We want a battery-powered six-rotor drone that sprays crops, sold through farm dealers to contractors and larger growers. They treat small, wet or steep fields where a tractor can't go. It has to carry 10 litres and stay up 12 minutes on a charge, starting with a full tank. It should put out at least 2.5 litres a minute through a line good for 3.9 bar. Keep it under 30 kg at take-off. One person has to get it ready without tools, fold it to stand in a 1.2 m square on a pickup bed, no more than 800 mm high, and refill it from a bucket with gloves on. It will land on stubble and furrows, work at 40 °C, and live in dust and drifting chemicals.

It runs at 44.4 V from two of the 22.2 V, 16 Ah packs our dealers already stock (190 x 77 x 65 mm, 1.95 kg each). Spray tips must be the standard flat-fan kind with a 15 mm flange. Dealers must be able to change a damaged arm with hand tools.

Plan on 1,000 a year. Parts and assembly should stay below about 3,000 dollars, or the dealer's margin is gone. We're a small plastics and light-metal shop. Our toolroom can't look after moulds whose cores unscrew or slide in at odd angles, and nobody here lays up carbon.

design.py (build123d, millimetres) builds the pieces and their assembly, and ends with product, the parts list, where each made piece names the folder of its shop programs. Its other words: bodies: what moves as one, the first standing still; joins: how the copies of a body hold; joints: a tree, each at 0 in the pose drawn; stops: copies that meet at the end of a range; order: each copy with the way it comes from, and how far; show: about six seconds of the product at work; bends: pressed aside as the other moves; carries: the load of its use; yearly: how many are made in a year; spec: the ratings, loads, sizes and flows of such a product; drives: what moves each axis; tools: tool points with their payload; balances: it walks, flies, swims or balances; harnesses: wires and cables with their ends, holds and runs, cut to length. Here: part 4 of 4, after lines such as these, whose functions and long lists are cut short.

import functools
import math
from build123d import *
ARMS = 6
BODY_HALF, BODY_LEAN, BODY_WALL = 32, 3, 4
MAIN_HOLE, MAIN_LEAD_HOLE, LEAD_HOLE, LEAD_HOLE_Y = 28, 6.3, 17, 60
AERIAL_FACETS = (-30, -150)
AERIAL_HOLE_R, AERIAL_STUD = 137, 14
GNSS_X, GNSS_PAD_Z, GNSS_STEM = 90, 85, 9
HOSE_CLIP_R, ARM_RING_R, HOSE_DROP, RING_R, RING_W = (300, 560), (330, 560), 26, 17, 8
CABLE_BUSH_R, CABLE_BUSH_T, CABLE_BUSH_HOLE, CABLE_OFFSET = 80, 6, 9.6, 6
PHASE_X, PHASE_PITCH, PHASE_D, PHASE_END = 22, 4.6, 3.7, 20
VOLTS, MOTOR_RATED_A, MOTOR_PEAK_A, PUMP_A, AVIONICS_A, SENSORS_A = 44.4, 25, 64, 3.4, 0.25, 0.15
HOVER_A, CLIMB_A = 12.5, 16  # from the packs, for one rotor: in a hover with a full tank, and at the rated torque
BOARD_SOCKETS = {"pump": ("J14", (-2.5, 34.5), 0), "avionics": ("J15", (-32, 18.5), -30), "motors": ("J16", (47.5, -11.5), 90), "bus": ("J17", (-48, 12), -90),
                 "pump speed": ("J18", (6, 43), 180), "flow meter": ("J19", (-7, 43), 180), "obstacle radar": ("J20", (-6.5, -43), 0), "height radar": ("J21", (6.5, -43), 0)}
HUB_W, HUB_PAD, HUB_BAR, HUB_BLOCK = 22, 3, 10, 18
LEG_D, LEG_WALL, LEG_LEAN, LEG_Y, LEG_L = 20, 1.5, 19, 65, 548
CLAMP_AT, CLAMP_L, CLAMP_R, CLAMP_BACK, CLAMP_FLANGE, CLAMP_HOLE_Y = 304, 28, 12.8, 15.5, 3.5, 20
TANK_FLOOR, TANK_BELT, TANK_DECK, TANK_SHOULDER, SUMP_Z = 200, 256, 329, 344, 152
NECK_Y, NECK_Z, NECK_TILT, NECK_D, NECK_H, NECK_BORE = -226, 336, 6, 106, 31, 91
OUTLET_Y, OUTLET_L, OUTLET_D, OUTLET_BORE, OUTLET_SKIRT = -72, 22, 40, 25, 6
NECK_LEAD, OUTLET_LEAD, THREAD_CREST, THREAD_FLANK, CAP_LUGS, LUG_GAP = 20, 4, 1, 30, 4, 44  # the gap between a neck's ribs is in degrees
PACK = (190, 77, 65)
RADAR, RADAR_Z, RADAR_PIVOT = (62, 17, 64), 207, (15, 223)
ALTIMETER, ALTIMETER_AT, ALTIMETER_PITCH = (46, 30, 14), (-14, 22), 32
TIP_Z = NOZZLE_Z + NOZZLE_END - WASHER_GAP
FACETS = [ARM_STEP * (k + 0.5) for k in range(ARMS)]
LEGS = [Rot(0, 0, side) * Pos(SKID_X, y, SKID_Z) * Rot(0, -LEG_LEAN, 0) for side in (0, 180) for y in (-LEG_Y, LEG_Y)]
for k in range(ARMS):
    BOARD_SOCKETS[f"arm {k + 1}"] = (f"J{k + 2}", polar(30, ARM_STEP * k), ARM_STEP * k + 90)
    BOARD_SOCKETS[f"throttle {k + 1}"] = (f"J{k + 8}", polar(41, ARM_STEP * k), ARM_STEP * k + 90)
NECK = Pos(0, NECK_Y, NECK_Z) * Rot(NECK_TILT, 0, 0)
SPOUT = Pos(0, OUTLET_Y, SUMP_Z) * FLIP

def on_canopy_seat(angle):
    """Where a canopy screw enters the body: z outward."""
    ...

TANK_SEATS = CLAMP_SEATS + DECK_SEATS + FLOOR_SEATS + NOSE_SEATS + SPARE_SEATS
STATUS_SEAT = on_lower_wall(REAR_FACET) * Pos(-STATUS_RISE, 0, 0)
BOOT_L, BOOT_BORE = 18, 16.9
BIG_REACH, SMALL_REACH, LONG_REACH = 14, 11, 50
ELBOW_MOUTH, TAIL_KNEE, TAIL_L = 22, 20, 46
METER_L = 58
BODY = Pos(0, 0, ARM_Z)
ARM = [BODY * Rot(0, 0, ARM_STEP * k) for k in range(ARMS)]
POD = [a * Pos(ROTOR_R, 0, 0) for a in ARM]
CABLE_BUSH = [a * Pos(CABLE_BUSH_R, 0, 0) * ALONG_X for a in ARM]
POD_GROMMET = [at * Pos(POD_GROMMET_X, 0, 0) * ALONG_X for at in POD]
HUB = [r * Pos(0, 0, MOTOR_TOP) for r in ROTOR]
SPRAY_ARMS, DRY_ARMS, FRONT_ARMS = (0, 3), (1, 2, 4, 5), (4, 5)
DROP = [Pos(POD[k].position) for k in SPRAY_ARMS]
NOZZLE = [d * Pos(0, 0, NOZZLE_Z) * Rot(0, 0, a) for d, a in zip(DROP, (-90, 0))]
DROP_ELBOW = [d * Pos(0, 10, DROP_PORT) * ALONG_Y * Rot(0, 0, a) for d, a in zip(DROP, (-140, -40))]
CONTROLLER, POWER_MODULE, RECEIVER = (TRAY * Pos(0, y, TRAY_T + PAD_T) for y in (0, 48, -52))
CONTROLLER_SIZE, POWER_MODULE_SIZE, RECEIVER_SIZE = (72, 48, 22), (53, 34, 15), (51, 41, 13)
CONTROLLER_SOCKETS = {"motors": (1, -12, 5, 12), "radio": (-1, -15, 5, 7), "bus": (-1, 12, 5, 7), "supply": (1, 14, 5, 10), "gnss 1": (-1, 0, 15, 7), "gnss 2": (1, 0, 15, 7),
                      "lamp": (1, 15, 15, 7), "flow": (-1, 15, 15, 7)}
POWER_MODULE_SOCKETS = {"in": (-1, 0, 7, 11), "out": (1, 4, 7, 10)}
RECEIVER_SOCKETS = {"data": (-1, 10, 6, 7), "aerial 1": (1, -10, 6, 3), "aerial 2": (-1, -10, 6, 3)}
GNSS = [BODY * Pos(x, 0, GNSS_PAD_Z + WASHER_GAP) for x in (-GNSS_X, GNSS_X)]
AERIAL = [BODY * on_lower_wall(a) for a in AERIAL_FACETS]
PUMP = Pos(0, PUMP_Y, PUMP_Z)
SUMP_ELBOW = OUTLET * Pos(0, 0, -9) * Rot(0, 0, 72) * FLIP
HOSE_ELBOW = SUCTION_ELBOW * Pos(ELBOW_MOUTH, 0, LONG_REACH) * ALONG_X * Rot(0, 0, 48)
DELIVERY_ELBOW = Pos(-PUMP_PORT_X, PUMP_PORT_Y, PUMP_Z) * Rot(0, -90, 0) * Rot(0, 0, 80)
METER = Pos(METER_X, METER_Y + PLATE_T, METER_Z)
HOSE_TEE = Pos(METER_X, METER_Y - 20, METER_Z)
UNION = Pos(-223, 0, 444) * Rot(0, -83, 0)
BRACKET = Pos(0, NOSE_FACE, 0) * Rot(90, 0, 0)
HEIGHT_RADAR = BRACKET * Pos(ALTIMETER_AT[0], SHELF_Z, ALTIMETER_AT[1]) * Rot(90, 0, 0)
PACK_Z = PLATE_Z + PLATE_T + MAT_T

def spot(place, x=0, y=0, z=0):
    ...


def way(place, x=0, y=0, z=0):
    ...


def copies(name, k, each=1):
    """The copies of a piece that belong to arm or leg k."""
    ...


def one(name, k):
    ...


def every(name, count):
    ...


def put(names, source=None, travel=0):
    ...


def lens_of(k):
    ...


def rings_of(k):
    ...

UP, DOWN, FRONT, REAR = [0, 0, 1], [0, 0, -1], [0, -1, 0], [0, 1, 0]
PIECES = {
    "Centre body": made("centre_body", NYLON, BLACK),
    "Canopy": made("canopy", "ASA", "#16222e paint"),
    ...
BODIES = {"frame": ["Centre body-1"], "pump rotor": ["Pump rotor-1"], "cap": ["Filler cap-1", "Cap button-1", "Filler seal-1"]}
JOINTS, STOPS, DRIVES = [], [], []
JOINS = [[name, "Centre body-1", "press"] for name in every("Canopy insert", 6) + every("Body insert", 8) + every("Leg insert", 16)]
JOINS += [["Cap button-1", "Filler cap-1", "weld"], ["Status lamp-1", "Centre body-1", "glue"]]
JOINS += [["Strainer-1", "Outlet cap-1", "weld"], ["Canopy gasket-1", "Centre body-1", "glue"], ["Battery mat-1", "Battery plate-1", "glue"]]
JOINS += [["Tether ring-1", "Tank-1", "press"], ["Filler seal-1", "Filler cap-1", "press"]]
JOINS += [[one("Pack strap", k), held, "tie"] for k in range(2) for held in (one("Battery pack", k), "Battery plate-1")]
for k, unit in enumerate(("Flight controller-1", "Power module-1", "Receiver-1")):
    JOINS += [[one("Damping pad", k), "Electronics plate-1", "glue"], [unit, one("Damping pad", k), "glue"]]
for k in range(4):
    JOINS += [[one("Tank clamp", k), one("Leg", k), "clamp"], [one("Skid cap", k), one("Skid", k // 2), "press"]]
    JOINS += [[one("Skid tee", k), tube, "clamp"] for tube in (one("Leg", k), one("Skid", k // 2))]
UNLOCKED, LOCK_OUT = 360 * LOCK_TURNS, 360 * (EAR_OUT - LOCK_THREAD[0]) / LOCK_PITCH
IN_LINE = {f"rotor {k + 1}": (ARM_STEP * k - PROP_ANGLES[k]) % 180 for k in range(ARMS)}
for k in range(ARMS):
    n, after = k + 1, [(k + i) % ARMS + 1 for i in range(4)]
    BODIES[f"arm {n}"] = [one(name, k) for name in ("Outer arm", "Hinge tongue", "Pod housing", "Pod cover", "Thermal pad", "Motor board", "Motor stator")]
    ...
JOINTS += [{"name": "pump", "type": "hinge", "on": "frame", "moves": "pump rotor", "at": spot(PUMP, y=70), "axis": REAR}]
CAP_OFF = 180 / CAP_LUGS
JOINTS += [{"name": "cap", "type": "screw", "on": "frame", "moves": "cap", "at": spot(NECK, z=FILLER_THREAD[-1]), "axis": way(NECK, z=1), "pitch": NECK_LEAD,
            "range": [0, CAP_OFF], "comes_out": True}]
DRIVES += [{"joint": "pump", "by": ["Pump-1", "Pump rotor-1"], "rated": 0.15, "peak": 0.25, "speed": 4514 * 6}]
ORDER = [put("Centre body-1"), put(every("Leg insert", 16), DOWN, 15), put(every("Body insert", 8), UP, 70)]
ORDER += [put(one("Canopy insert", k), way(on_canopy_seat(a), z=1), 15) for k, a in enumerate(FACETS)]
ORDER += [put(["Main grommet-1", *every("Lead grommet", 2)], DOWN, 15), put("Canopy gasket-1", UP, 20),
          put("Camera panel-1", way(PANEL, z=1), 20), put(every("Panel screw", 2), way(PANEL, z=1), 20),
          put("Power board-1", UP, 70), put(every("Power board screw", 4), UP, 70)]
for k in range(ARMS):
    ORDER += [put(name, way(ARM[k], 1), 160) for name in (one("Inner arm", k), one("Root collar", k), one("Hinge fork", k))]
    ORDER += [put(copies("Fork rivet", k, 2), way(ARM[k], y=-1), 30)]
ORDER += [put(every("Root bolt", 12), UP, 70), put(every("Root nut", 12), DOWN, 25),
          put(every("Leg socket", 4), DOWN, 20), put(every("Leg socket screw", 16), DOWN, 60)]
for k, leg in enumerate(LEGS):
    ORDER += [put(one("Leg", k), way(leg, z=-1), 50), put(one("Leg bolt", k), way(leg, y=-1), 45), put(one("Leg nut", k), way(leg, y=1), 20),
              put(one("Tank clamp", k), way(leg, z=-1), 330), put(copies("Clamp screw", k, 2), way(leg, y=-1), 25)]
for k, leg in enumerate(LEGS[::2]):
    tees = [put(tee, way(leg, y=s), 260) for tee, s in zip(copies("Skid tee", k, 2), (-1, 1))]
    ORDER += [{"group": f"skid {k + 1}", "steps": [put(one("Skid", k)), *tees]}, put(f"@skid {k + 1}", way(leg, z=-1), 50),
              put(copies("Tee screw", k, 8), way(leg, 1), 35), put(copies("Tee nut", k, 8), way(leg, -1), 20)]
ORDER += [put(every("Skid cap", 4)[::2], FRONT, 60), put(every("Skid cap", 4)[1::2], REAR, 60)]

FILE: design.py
# Outer arms and pods. A pod is wired and closed on the bench; its leads are threaded through the open tubes as it goes on, and its clamp screws are tightened last.
# Both bearings are pressed onto the shaft by their inner rings. A lever is pressed on once its screw is tight, so that it points at the body when the arm is locked.
for k in range(ARMS):
    n, out = k + 1, way(ARM[k], 1)
    lower, upper = ([one("Bearing outer ring", 2 * k + i), one("Bearing inner ring", 2 * k + i)] for i in (0, 1))
    bushes = [put(name, side, 20) for name, side in zip(copies("Pivot bush", k, 2), (DOWN, UP))]
    ORDER += [{"group": f"tube {n}", "steps": [put(one("Hinge tongue", k)), *bushes, put(one("Outer arm", k), out, 70), put(copies("Tongue rivet", k, 2), way(ARM[k], y=-1), 35)]},
              put(f"@tube {n}", out, 50), put(one("Pivot wave washer", k), way(ARM[k], y=1), 25), put(one("Pivot bolt", k), UP, 70),
              put(one("Pivot washer", k), DOWN, 20), put(one("Pivot nut", k), DOWN, 20),
              put(one("Lock wave washer", k), UP, 20), put(one("Lock screw", k), UP, 50), put(one("Lock lever", k), UP, 20),
              put(rings_of(k), out, 380),
              {"group": f"bell {n}", "steps": [put(one("Rotor bell", k)), put(one("Rotor shaft", k), UP, 45), put(one("Motor rotor", k), DOWN, 40), put(upper, DOWN, 35)]},
              {"group": f"motor {n}", "steps": [put(one("Pod housing", k)), put(one("Phase grommet", k), UP, 30), put(one("Motor stator", k), UP, 30),
                                                put(one("Bearing wave washer", k), UP, 20), put(f"@bell {n}", UP, 40), put(lower, DOWN, 35),
                                                {"put": [one("Shaft clip", k)], "path": [[-11 * v for v in out], [0, 0, -30]]}]},
              {"group": f"pod {n}", "steps": [put(one("Pod cover", k)), put(one("Thermal pad", k), UP, 20), put(one("Motor board", k), UP, 20),
                                              put(copies("Motor board screw", k, 2), UP, 25), put(lens_of(k), UP, 20), put(one("Pod grommet", k), UP, 30),
                                              put(copies("Pod gasket", k, 2), UP, 30), put(copies("Pod shim", k, 2), UP, 30),
                                              put(f"@motor {n}", UP, 40), put(copies("Pod screw", k, 6), UP, 70)]},
              put(f"@pod {n}", out, 50), put(one("Pod rivet", k), UP, 20), {"put": [one("Cable bush", k)], "path": [[-16 * v for v in out], [0, 0, 55]]}]

# Tank with pump and radars
TANK_STEPS = [put(["Tank-1", *every("Tank insert", len(TANK_SEATS))]),
              put(every("Deck spacer", 4), UP, 60), put("Battery plate-1", UP, 60), put(every("Deck washer", 4), UP, 30), put(every("Deck screw", 4), UP, 30), put("Battery mat-1", UP, 60),
              {"group": "outlet", "steps": [put("Outlet cap-1"), put("Strainer-1", UP, 35), put("Outlet seal-1", UP, 35)]},
              {"put": ["@outlet"], "path": [[0, 0, -OUTLET_LEAD], [0, 0, -40]], "lead": OUTLET_LEAD, "at": spot(SPOUT)}, put("Sump elbow-1", DOWN, 20),
              {"group": "tee", "steps": [put("Hose tee-1"), put("Meter seal-1", REAR, 20)]},
              {"group": "pump", "steps": [put(["Pump-1", "Pump rotor-1"]), put("Suction elbow-1", [1, 0, 0], 20), put("Delivery elbow-1", [-1, 0, 0], 20),
                                          put("Pump plate-1", UP, 100), put(every("Pump screw", 4), UP, 20), put("Flow meter-1", REAR, 170), put("@tee", FRONT, 20)]},
              put(every("Pump spacer", 4), DOWN, 110), put("@pump", DOWN, 110), put(every("Plate washer", 4), DOWN, 10), put(every("Plate screw", 4), DOWN, 110),
              put("Hose elbow-1", FRONT, 30),
              {"group": "radars", "steps": [put("Radar bracket-1"), put("Height radar-1", DOWN, 20), put(every("Shelf screw", 2), UP, 20),
                                            put("Obstacle radar-1", FRONT, 40), put("Radar screw-1", [-1, 0, 0], 20), put("Radar screw-2", [1, 0, 0], 20)]},
              put("@radars", FRONT, 100), put(every("Bracket screw", 2), FRONT, 100)]
ORDER += [{"group": "tank", "steps": TANK_STEPS}, put("@tank", DOWN, 400)]
ORDER += [put(copies("Tank screw", k, 4), way(leg, 1), 40) for k, leg in enumerate(LEGS[::2])]

# Nozzles, electronics, canopy, propellers and battery
ORDER += [put(every("Drop mount", 2), DOWN, 20), put(every("Drop screw", 8), DOWN, 20), put(every("Drop elbow", 2), REAR, 20),
          put(every("Rod O-ring", 4)[1::2], DOWN, 20), put(every("Drop rod", 2), DOWN, 20), put(every("Rod O-ring", 4)[::2], DOWN, 20),
          put(every("Nozzle body", 2), DOWN, 20), *[put(one("Check valve", k), way(at, 1), 20) for k, at in enumerate(NOZZLE)],
          put(every("Tip seal", 2), DOWN, 20), put(every("Spray tip", 2), DOWN, 20), put(every("Nozzle cap", 2), DOWN, 30), put("Hose union-1", [-1, 0, 0], 30),
          *[put(one("Aerial socket", k), way(at, z=1), 20) for k, at in enumerate(AERIAL)], put("Status lamp-1", way(STATUS_SEAT, z=1), 20),
          *[put([one("Radio aerial", k), one("Aerial nut", k)], way(at, z=1), 20) for k, at in enumerate(AERIAL)],
          put("Electronics plate-1", UP, 20), put(every("Electronics screw", 4), UP, 20), put(every("Damping pad", 3), UP, 20),
          put(["Flight controller-1", "Power module-1", "Receiver-1"], UP, 20),
          {"group": "canopy", "steps": [put("Canopy-1"), put(every("Antenna seal", 2), UP, 20), put(every("Antenna mount", 2), UP, 25),
                                        put(every("Satellite antenna", 2), UP, 20), put(every("Antenna screw", 6), DOWN, 100)]},
          put("@canopy", UP, 80), *[put(one("Canopy screw", k), way(on_canopy_seat(a), z=1), 15) for k, a in enumerate(FACETS)],
          put(every("Propeller hub", 6), UP, 20), put(every("Hub screw", 24), UP, 25), put(every("Blade bush", 12), UP, 20), put(every("Friction washer", 24)[::2], UP, 20),
          put(every("Blade CW", 6) + every("Blade CCW", 6), UP, 30), put(every("Friction washer", 24)[1::2], UP, 20), put(every("Blade wave washer", 12), UP, 20),
          put(every("Propeller strap", 6), UP, 20), put(every("Blade bolt washer", 12), UP, 20), put(every("Blade bolt", 12), UP, 30),
          put("Tether ring-1", way(NECK, z=1), 45), {"group": "cap", "steps": [put("Filler cap-1"), put("Filler seal-1", way(NECK, z=-1), 30)]},
          {"put": ["@cap"], "path": [[far * v for v in way(NECK, z=1)] for far in (NECK_LEAD * CAP_OFF / 360, NECK_H)], "lead": NECK_LEAD, "at": spot(NECK)},
          put("Cap tether-1", way(NECK, z=1), 45), put("Cap button-1", way(NECK, z=1), 45),
          put(every("Tether nut", 2), way(NECK, y=-1), 25), put(every("Tether screw", 2), way(NECK, z=1), 45),
          *[{"put": [name], "path": [[0, 0, 15], [0, 260, 0]]} for name in every("Battery pack", 2)],
          {"put": every("Pack strap", 2), "in_place": "threaded"}, {"put": ["Cross strap-1"], "in_place": "threaded"}]

# ---------------------------------------------------------------- wiring and hoses
# VBAT   two 6S packs in series, 44.4 V: 79 A in a hover with a full tank, 100 A with all rotors at their rated torque, 388 A for seconds at full throttle.
#        AWG4 and 10 mm plugs (180 A, 400 A peak) to the power board. Pulling the anti-spark plug cuts every drive.
# VOLTS  the power module reports the packs' voltage to the flight controller, which warns by lamp and radio, returns and lands as it falls.
# Rotors each has its own motor board (25 A, 64 A peak), fed through the arm by AWG12 from an XT60, with a throttle pair; three AWG14 phase leads; no brake or encoder.
# VPUMP  44.4 V, 3.4 A, behind a 5 A fuse: the pump's own driver, with a speed pair.
# VAUX   44.4 V, 0.25 A, behind a 2 A fuse: the power module.
# +5V    power module, 1.1 A: flight controller, and through it receiver, both satellite antennas and the status lamp.
# +5VS   0.85 A, from a current-limited converter on the power board behind a 1 A fuse: both radars (CAN) and the flow meter. A short on their leads leaves +5V alone.
# Lamps  12 V, 40 mA, made on each motor board.

def socket(name):
    return {"board": "Power board-1", "ref": BOARD_SOCKETS[name][0], "keyed": "numbered sleeve, and the lead's length"}


def end(copy, by, place, at, out, row=None, **more):
    return {"on": copy, "by": by, "at": spot(place, *at), "out": way(place, *out), **({"row": way(place, *row)} if row else {}), **more}


def port(unit, name, by):
    """A socket of the flight controller, the power module or the receiver."""
    place, size, sockets = {"Flight controller": (CONTROLLER, CONTROLLER_SIZE, CONTROLLER_SOCKETS), "Power module": (POWER_MODULE, POWER_MODULE_SIZE, POWER_MODULE_SOCKETS),
                            "Receiver": (RECEIVER, RECEIVER_SIZE, RECEIVER_SOCKETS)}[unit]
    side, y, z, _ = sockets[name]
    return end(f"{unit}-1", by, place, (side * (size[0] / 2 + 1), y, z), (side, 0, 0), (0, side, 0), keyed="labelled socket")


def led(place, *points):
    return [spot(place, *p) for p in points]


def leg_ties(k, side, heights):
    return {f"tie {i + 1}": {"tie": one("Leg", k), "at": spot(LEGS[k], y=side * (LEG_D / 2 + 2.6), z=z), "along": way(LEGS[k], z=-1)} for i, z in enumerate(heights)}


def pin_to_pin(nets, size="AWG28", amps=0.2):
    colours = {"+5V": "red", "+5VS": "red", "GND": "black", "CANH": "yellow", "CANL": "green"}
    return [[net, f"a.{pin}", f"b.{pin}", f"{size} {colours.get(net, 'white')}", amps if net in ("+5V", "+5VS", "GND") else 0.02] for pin, net in enumerate(nets, 1) if net]


def harness(name, after, ends, runs, **more):
    return {"name": name, **({"after": after} if after else {}), "ends": ends, "runs": runs, **more}


def hose(name, d, start, finish, via, colour="yellow", **more):
    return harness(name, "Hose union-1", {"a": start, "b": finish}, [["a", *via, "b"]], cables=[{"kind": f"{colour} PU hose {d} mm", "d": d, "from": "a", "to": "b"}], **more)


def bullet(at, out, mate):
    """One pole of a 10 mm anti-spark plug; the pairs hang behind the packs."""
    return {"by": "bullet", "at": list(at), "out": [out, 0, 0], "mates": mate, "amps": 180, "mm2": 22, "keyed": "pin and socket, in red and black housings"}


HERE, CAN = Pos(0, 0, 0), ("+5V", "CANH", "CANL", "GND")
HARNESSES = []
for k in range(ARMS):
    n, esc, inward = k + 1, one("Motor board", k), way(POD[k], -1, 0, 0.5)
    HARNESSES += [
        harness(f"Arm {n}", f"@pod {n}",
                {"power": {**socket(f"arm {n}"), "after": one("Cable bush", k)}, "signal": {**socket(f"throttle {n}"), "after": one("Cable bush", k)},
                 **{name: {"board": esc, "ref": ref, "out": inward, "after": one("Pod grommet", k)} for name, ref in (("esc", "J1"), ("throttle", "J3"))}},
                [["power", 74, *led(ARM[k], (42, 1, 22), (58, 4, 11)), "root"], ["signal", 46, *led(ARM[k], (52, 3, -3)), "root"],
                 {"via": ["root", 628, *led(ARM[k], (100, 7.8, 0), (140, 7.8, 0), (190, 4.5, -2), (216, 4.5, -2), (248, 4.5, -2), (280, 3, 0), (330, 0, 8), (395, -7, -4), (460, 4, 7),
                                            (530, 0, -8), (595, 0, 6), (640, 0, 0)), "tip"], "cover": "braid"},
                 ["tip", 19, "esc"], ["tip", 21, "throttle"]],
                holds={"root": {"by": one("Cable bush", k), "at": spot(CABLE_BUSH[k], y=CABLE_OFFSET), "along": way(ARM[k], 1), "after": one("Cable bush", k)},
                       "tip": {"by": one("Pod grommet", k), "at": spot(POD_GROMMET[k]), "along": way(ARM[k], 1)}},
                wires=[["VBAT", "power.2", "esc.1", "AWG12 silicone red", MOTOR_RATED_A], ["GND", "power.1", "esc.2", "AWG12 silicone black", MOTOR_RATED_A],
                       [f"PWM{n}>PWM", "signal.1", "throttle.1", "AWG26 flex white", 0.01], ["GND>SGND", "signal.2", "throttle.2", "AWG26 flex black", 0.01]]),
        harness(f"Phases {n}", one("Pod grommet", k),
                {"a": end(one("Motor stator", k), "lead", POD[k], (PHASE_X, 0, PHASE_END), (0, 0, -1), (0, 1, 0), pitch=PHASE_PITCH), "b": {"board": esc, "ref": "J2"}},
                [["a", 85, *led(POD[k], (22, 1, 8), (21, 11, 0), (20, 22, 8), (20, 12, 16), (21, 1, 8)), "b"]],  # the service loop stands at the wall, clear of the shaft
                wires=[[net, f"a.{pin}", f"b.{pin}", f"AWG14 silicone {colour}", MOTOR_RATED_A] for pin, (net, colour) in enumerate(zip("UVW", ("blue", "yellow", "orange")), 1)])]

# Battery: each pack brings its leads; the main leads hang from the power board
AUXILIARY_A = PUMP_A + AVIONICS_A + SENSORS_A
MAIN_A = ARMS * CLIMB_A + AUXILIARY_A
MINUS_PLUG, SERIES_PLUG, PLUS_PLUG = (-68, 118, 360), (62, 93, 382), (68, 118, 360)
HARNESSES += [harness("Main leads", "Power board screw-1",
                      {"a": {"board": "Power board-1", "ref": "J1", "out": DOWN}, "plus": bullet(PLUS_PLUG, -1, "Front pack.plus"), "minus": bullet(MINUS_PLUG, 1, "Rear pack.minus")},
                      [["a", 28.2, "boot", 25, "split"], ["split", 225, [-4, 60, 445], [22, 105, 395], "plus"], ["split", 220, [-22, 60, 450], [-32, 108, 395], "minus"]],
                      holds={"boot": {"by": "Main grommet-1", "at": spot(BODY, z=2 - BODY_HALF - BOOT_L), "along": DOWN},
                             "split": {"at": [0, 5.5, 518], "along": way(HERE, 0, 0.5, -1)}},
                      wires=[["VBAT", "a.1", "plus.1", "AWG4 silicone red", MAIN_A], ["GND", "a.2", "minus.1", "AWG4 silicone black", MAIN_A]])]
for k, (name, s, poles) in enumerate((("Front pack", 1, {"plus": ("VBAT", PLUS_PLUG, "Main leads.plus", [88]), "minus": ("MID", SERIES_PLUG, "Rear pack.plus", [67])}),
                                      ("Rear pack", -1, {"minus": ("GND", MINUS_PLUG, "Main leads.minus", [88]), "plus": ("MID", SERIES_PLUG, "Front pack.minus", [205, [-85, 91, 390], [-30, 91, 406]])}))):
    HARNESSES += [harness(name, None,
                          {"a": end(one("Battery pack", k), "lead", HERE, (s * PACK[0] / 2, -s * 16, PACK_Z + 36), (s, 0, 0), UP, pitch=8),
                           **{pole: bullet(at, s, mate) for pole, (_, at, mate, _) in poles.items()}},
                          [["a", 74 + 16 * s, "split"], *[["split", *via, pole] for pole, (_, _, _, via) in poles.items()]],
                          holds={"split": {"at": [s * 124, 55, PACK_Z + 36], "along": REAR}},
                          wires=[[net, f"a.{pin}", f"{pole}.1", f"AWG4 silicone {'red' if pole == 'plus' else 'black'}", MAIN_A] for pin, (pole, (net, *_)) in enumerate(poles.items(), 1)])]

# Under the canopy
HARNESSES += [
    harness("Throttles", "Receiver-1", {"a": socket("motors"), "b": port("Flight controller", "motors", "JST GH 8")}, [["a", 65, *led(BODY, (51, -13, 28)), "b"]],
            wires=pin_to_pin([*[f"PWM{k + 1}" for k in range(ARMS)], "PUMP", "GND"])),
    # The pins of a Pixhawk CAN socket and of the flow input (5 V, pulse, ground); their 5 V pins are empty, as radars and flow meter run on +5VS
    harness("Bus", "Receiver-1", {"a": socket("bus"), "b": port("Flight controller", "bus", "JST GH 4"), "flow": port("Flight controller", "flow", "JST GH 3")},
            [{"via": ["a", 65, *led(BODY, (-52, 12, 28)), "b"], "cover": "twisted"}, ["a", 75, *led(BODY, (-53, 18, 38)), "flow"]],
            wires=[["FLOW", "a.1", "flow.2", "AWG26 white", 0.02], *pin_to_pin([None, *CAN[1:]], "AWG26", 0.02)]),
    harness("Avionics feed", "Receiver-1", {"a": socket("avionics"), "b": port("Power module", "in", "XT30")}, [["a", 75, *led(BODY, (-42, 28, 18), (-53, 42, 34)), "b"]],
            wires=[["GND", "a.1", "b.1", "AWG20 silicone black", AVIONICS_A], ["VAUX", "a.2", "b.2", "AWG20 silicone red", AVIONICS_A]]),
    # The pins of a Pixhawk power socket; its current pin is empty
    harness("Five volts", "Receiver-1", {"a": port("Power module", "out", "JST GH 6"), "b": port("Flight controller", "supply", "JST GH 6")}, [["a", 60, *led(BODY, (52, 36, 43)), "b"]],
            wires=pin_to_pin(["+5V", "+5V", None, "VOLTS", "GND", "GND"], "AWG26", 0.55)),
    harness("Status lamp", "Receiver-1",
            {"a": end("Status lamp-1", "lead", BODY * STATUS_SEAT, (0, 0, -AERIAL_STUD), DOWN, REAR, pitch=0.9), "b": {**port("Flight controller", "lamp", "JST GH 3"), "fitted_in_place": True}},
            [["a", 215, *led(BODY, (0, 135.5, 0), (0, 137, 28), (6, 123, 40), (45, 80, 46), (57, 35, 54)), "b"]], wires=pin_to_pin(["+5V", "LAMP", "GND"], amps=0.06)),
    harness("Radio", "Receiver-1", {"a": port("Flight controller", "radio", "JST GH 4"), "b": port("Receiver", "data", "JST GH 4")}, [["a", 50, *led(BODY, (-50, -30, 42)), "b"]],
            wires=pin_to_pin(["+5V", "TX>RX", "RX>TX", "GND"]))]
for k, s in enumerate((-1, 1)):
    HARNESSES += [
        harness(f"Satellite {k + 1}", "Receiver-1",
                {"a": port("Flight controller", f"gnss {k + 1}", "JST GH 4"), "b": end(one("Satellite antenna", k), "lead", GNSS[k], (0, 0, GNSS_STEM + 10), DOWN, REAR, pitch=0.9)},
                [{"via": ["a", 155, *led(BODY, (s * 60, 8, 52), (s * 72, 36, 50), (s * 92, 30, 50), (s * GNSS_X, 3, 62)), "b"], "cover": "twisted"}], wires=pin_to_pin(CAN)),
        harness(f"Aerial {k + 1}", "Receiver-1", {"a": end(one("Aerial socket", k), "lead", AERIAL[k], (0, 0, -AERIAL_STUD), DOWN), "b": {**port("Receiver", f"aerial {k + 1}", "U.FL"), "exit": FRONT, "row": UP}},
                [["a", 165, *led(BODY * Rot(0, 0, AERIAL_FACETS[k]), (135.5, 0, -6), (137, 0, 28), (123, 0, 39)), *led(BODY, (-s * 70, -76, 40), (-s * 38, -80, 43)), "b"]],
                cables=[{"kind": "coax 1.13", "d": 1.13, "from": "a", "to": "b"}])]

# Through the belly and down the legs
RADAR_CABLE = [{"kind": "4x0.14 flex cable, twisted pairs", "d": 3.6, "from": "a", "to": "b",
                "cores": [[net, str(pin), str(pin), colour, amps] for pin, (net, colour, amps) in enumerate(zip(("+5VS", *CAN[1:]), ("red", "yellow", "green", "black"), (0.5, 0.02, 0.02, 0.5)), 1)]}]


def out_of_belly(x, s):
    return led(BODY, (x, s * 54, 6), (x / 2, s * 66, -10), (x / 3, s * (LEAD_HOLE_Y + 2), -30), (x, s * LEAD_HOLE_Y, -55))


HARNESSES += [
    harness("Obstacle radar", "Tank screw-8", {"a": socket("obstacle radar"), "b": end("Obstacle radar-1", "lead", BRACKET, (-RADAR[0] / 2, RADAR_Z - 14, RADAR_PIVOT[0]), (-1, 0, 0), REAR)},
            [["a", 380, *out_of_belly(-8, -1), [-50, -60, 470], [-104, -80, 385], "pad", 210, [-110, -165, 275], [-92, -215, 222], "b"]], cables=RADAR_CABLE,
            holds={"pad": {"by": "tape", "on": "Tank-1", "at": [-103.6, -128.1, 309.2], "along": way(HERE, 0, -0.4, -1)}}),
    harness("Height radar", "Tank screw-8", {"a": socket("height radar"), "b": end("Height radar-1", "lead", HEIGHT_RADAR, (ALTIMETER[0] / 2, 0, 8), (1, 0, 0), REAR)},
            [["a", 280, *out_of_belly(8, -1), [70, -72, 500], "tie 1", 66, "tie 2", 168, *led(LEGS[0], (0, -18, CLAMP_AT)), "tie 3", 280, [190, -100, 162], [90, -190, 150], "b"]],
            cables=RADAR_CABLE, holds=leg_ties(0, -1, (420, 355, 190))),
    harness("Pump", "Tank screw-8", {"a": socket("pump"), "speed": socket("pump speed"), "b": end("Pump-1", "lead", PUMP, (13, 123, 0), REAR, UP, pitch=2.1)},
            [["a", 55, *led(BODY, (0, 46, 12)), "join"], ["speed", 36, *led(BODY, (5, 52, 0)), "join"],
             {"via": ["join", 225, *led(BODY, (3, LEAD_HOLE_Y, -45)), [70, 72, 490], "tie 1", 66, "tie 2", 143, *led(LEGS[1], (0, 18, CLAMP_AT)), "tie 3", 280, [170, 125, 175], [60, 198, 168], "b"], "cover": "braid"}],
            holds={"join": {"at": spot(BODY, 2.5, LEAD_HOLE_Y, -14), "along": DOWN}, **leg_ties(1, 1, (420, 355, 215))},
            wires=[["GND", "a.1", "b.1", "AWG20 silicone black", PUMP_A], ["VPUMP", "a.2", "b.2", "AWG20 silicone red", PUMP_A],
                   ["PUMP", "speed.1", "b.3", "AWG26 white", 0.01], ["GND", "speed.2", "b.4", "AWG26 black", 0.01]]),
    harness("Flow meter", "Tank screw-8", {"a": socket("flow meter"), "b": end("Flow meter-1", "lead", METER, (-17, 26, 8), (-1, 0, 0), UP, pitch=1.1)},
            [{"via": ["a", 250, *out_of_belly(-10, 1), [-70, 72, 505], "tie 1", 96, "tie 2", 143, *led(LEGS[2], (0, -18, CLAMP_AT)), "tie 3", 235, [-170, 65, 150], "b"], "cover": "sleeve"}],
            holds=leg_ties(2, -1, (450, 355, 215)), wires=pin_to_pin(["+5VS", "FLOW", "GND"], "AWG26", 0.02))]

# Tank, pump, flow meter, tee, and a hose under each side arm
OUTWARD = (1, 0, 0)
HARNESSES += [
    hose("Suction hose", 12, end("Sump elbow-1", "fitting", SUMP_ELBOW, (24, 0, BIG_REACH), OUTWARD),
         end("Hose elbow-1", "fitting", HOSE_ELBOW, (TAIL_L, 0, TAIL_KNEE), OUTWARD), [103], colour="clear"),
    hose("Delivery hose", 8, end("Delivery elbow-1", "fitting", DELIVERY_ELBOW, (16, 0, SMALL_REACH), OUTWARD), end("Flow meter-1", "fitting", METER, (0, METER_L, 0), REAR), [150, [-38, 136, 142]]),
    hose("Left riser", 8, end("Hose tee-1", "fitting", HOSE_TEE, (-22, 0, 0), (-1, 0, 0)), end("Hose union-1", "fitting", UNION, (-17, 0, 0), (-1, 0, 0)),
         [490, [-132, -5, 100], [-210, 0, 146], [-240, 0, 248]])]
RISER_TIE = {"tie": {"tie": "Leg-1", "at": spot(LEGS[0], y=LEG_D / 2 + 4.3, z=225), "along": way(HERE, 0.2, 0, 1)}}
for side, (name, start, via, ties) in enumerate((
        ("Right hose", end("Hose tee-1", "fitting", HOSE_TEE, (22, 0, 0), OUTWARD), [255, [140, -36, 150], "tie", 390, [215, -25, 461], [238, -5, 535]], RISER_TIE),
        ("Left hose", end("Hose union-1", "fitting", UNION, (17, 0, 0), OUTWARD), [175, [-228, 0, 532]], {}))):
    k = SPRAY_ARMS[side]
    clips = {f"clip {i + 1}": {"by": rings_of(k)[i], "at": spot(ARM[k], r, 0, -HOSE_DROP), "along": way(ARM[k], 1)} for i, r in enumerate(HOSE_CLIP_R)}
    HARNESSES += [hose(name, 8, start, end(one("Drop elbow", side), "fitting", DROP_ELBOW[side], (16, 0, SMALL_REACH), OUTWARD), [*via, "clip 1", 262, "clip 2", 142], holds={**ties, **clips})]


def spin(turns):
    """Neighbouring rotors turn opposite ways."""
    return {name: rest + 360 * turns * (1 if k % 2 else -1) for k, (name, rest) in enumerate(IN_LINE.items())}


def all_arms(joint, value):
    return {f"{joint} {k + 1}": value for k in range(ARMS)}


product = {
    "name": "Agricultural spraying hexacopter, 10 litres",
    "yearly": 1000,
    "pieces": PIECES,
    "bodies": BODIES,
    "joins": JOINS,
    "joints": JOINTS,
    "stops": STOPS,
    "bends": [["Cap tether-1", "Filler cap-1"], ["Cap tether-1", "Cap button-1"]],
    "drives": DRIVES,
    "tools": [{"on": "Tank-1", "at": [0, -30, TANK_BELT], "payload_kg": 10}],  # the payload is the liquid
    "balances": True,  # it flies
    "harnesses": HARNESSES,
    "order": ORDER,
    "show": [{"move": {**spin(0), **all_arms("lock", UNLOCKED)}, "seconds": 0.6}, {"move": all_arms("fold", 100), "seconds": 1},
             {"move": all_arms("fold", 0), "seconds": 1}, {"move": all_arms("lock", 0), "seconds": 0.5}, {"light": True, "seconds": 0.3},
             {"move": {**spin(8), "pump": 2160}, "seconds": 3.5, "steady": True}],
    "carries": [{"on": ["Tank-1"], "newtons": 100}],
    # The mass is with the battery and an empty tank: 26 kg at take-off, less 10 litres. One rotor pulls 111 N at full throttle on 46 V, and about 117 N on full packs.
    "spec": {"grams": 16000, "volts": VOLTS, "watts": round(VOLTS * (ARMS * HOVER_A + AUXILIARY_A)), "run_hours": 0.2,
             "loads": [{"on": "Propeller hub-1", "newtons": 117, "way": UP, "at": spot(HUB[0], z=HUB_BAR)}, {"in": "Nozzle body-1", "bar": 3.9}, {"in": "Drop rod-1", "bar": 3.9}],
             "mates": [["Outlet cap-1", "G1/4"]],
             "flows": [{"of": "water", "bar": 0.02, "in": [0, OUTLET_Y, TANK_FLOOR], "out": spot(SUMP_ELBOW, 22, 0, BIG_REACH), "bore": 5},
                       *[{"of": "water", "bar": 3.9, "in": spot(elbow, 14, 0, SMALL_REACH), "out": spot(drop, z=TIP_Z - 11.5), "bore": 1} for elbow, drop in zip(DROP_ELBOW, DROP)]]},
}
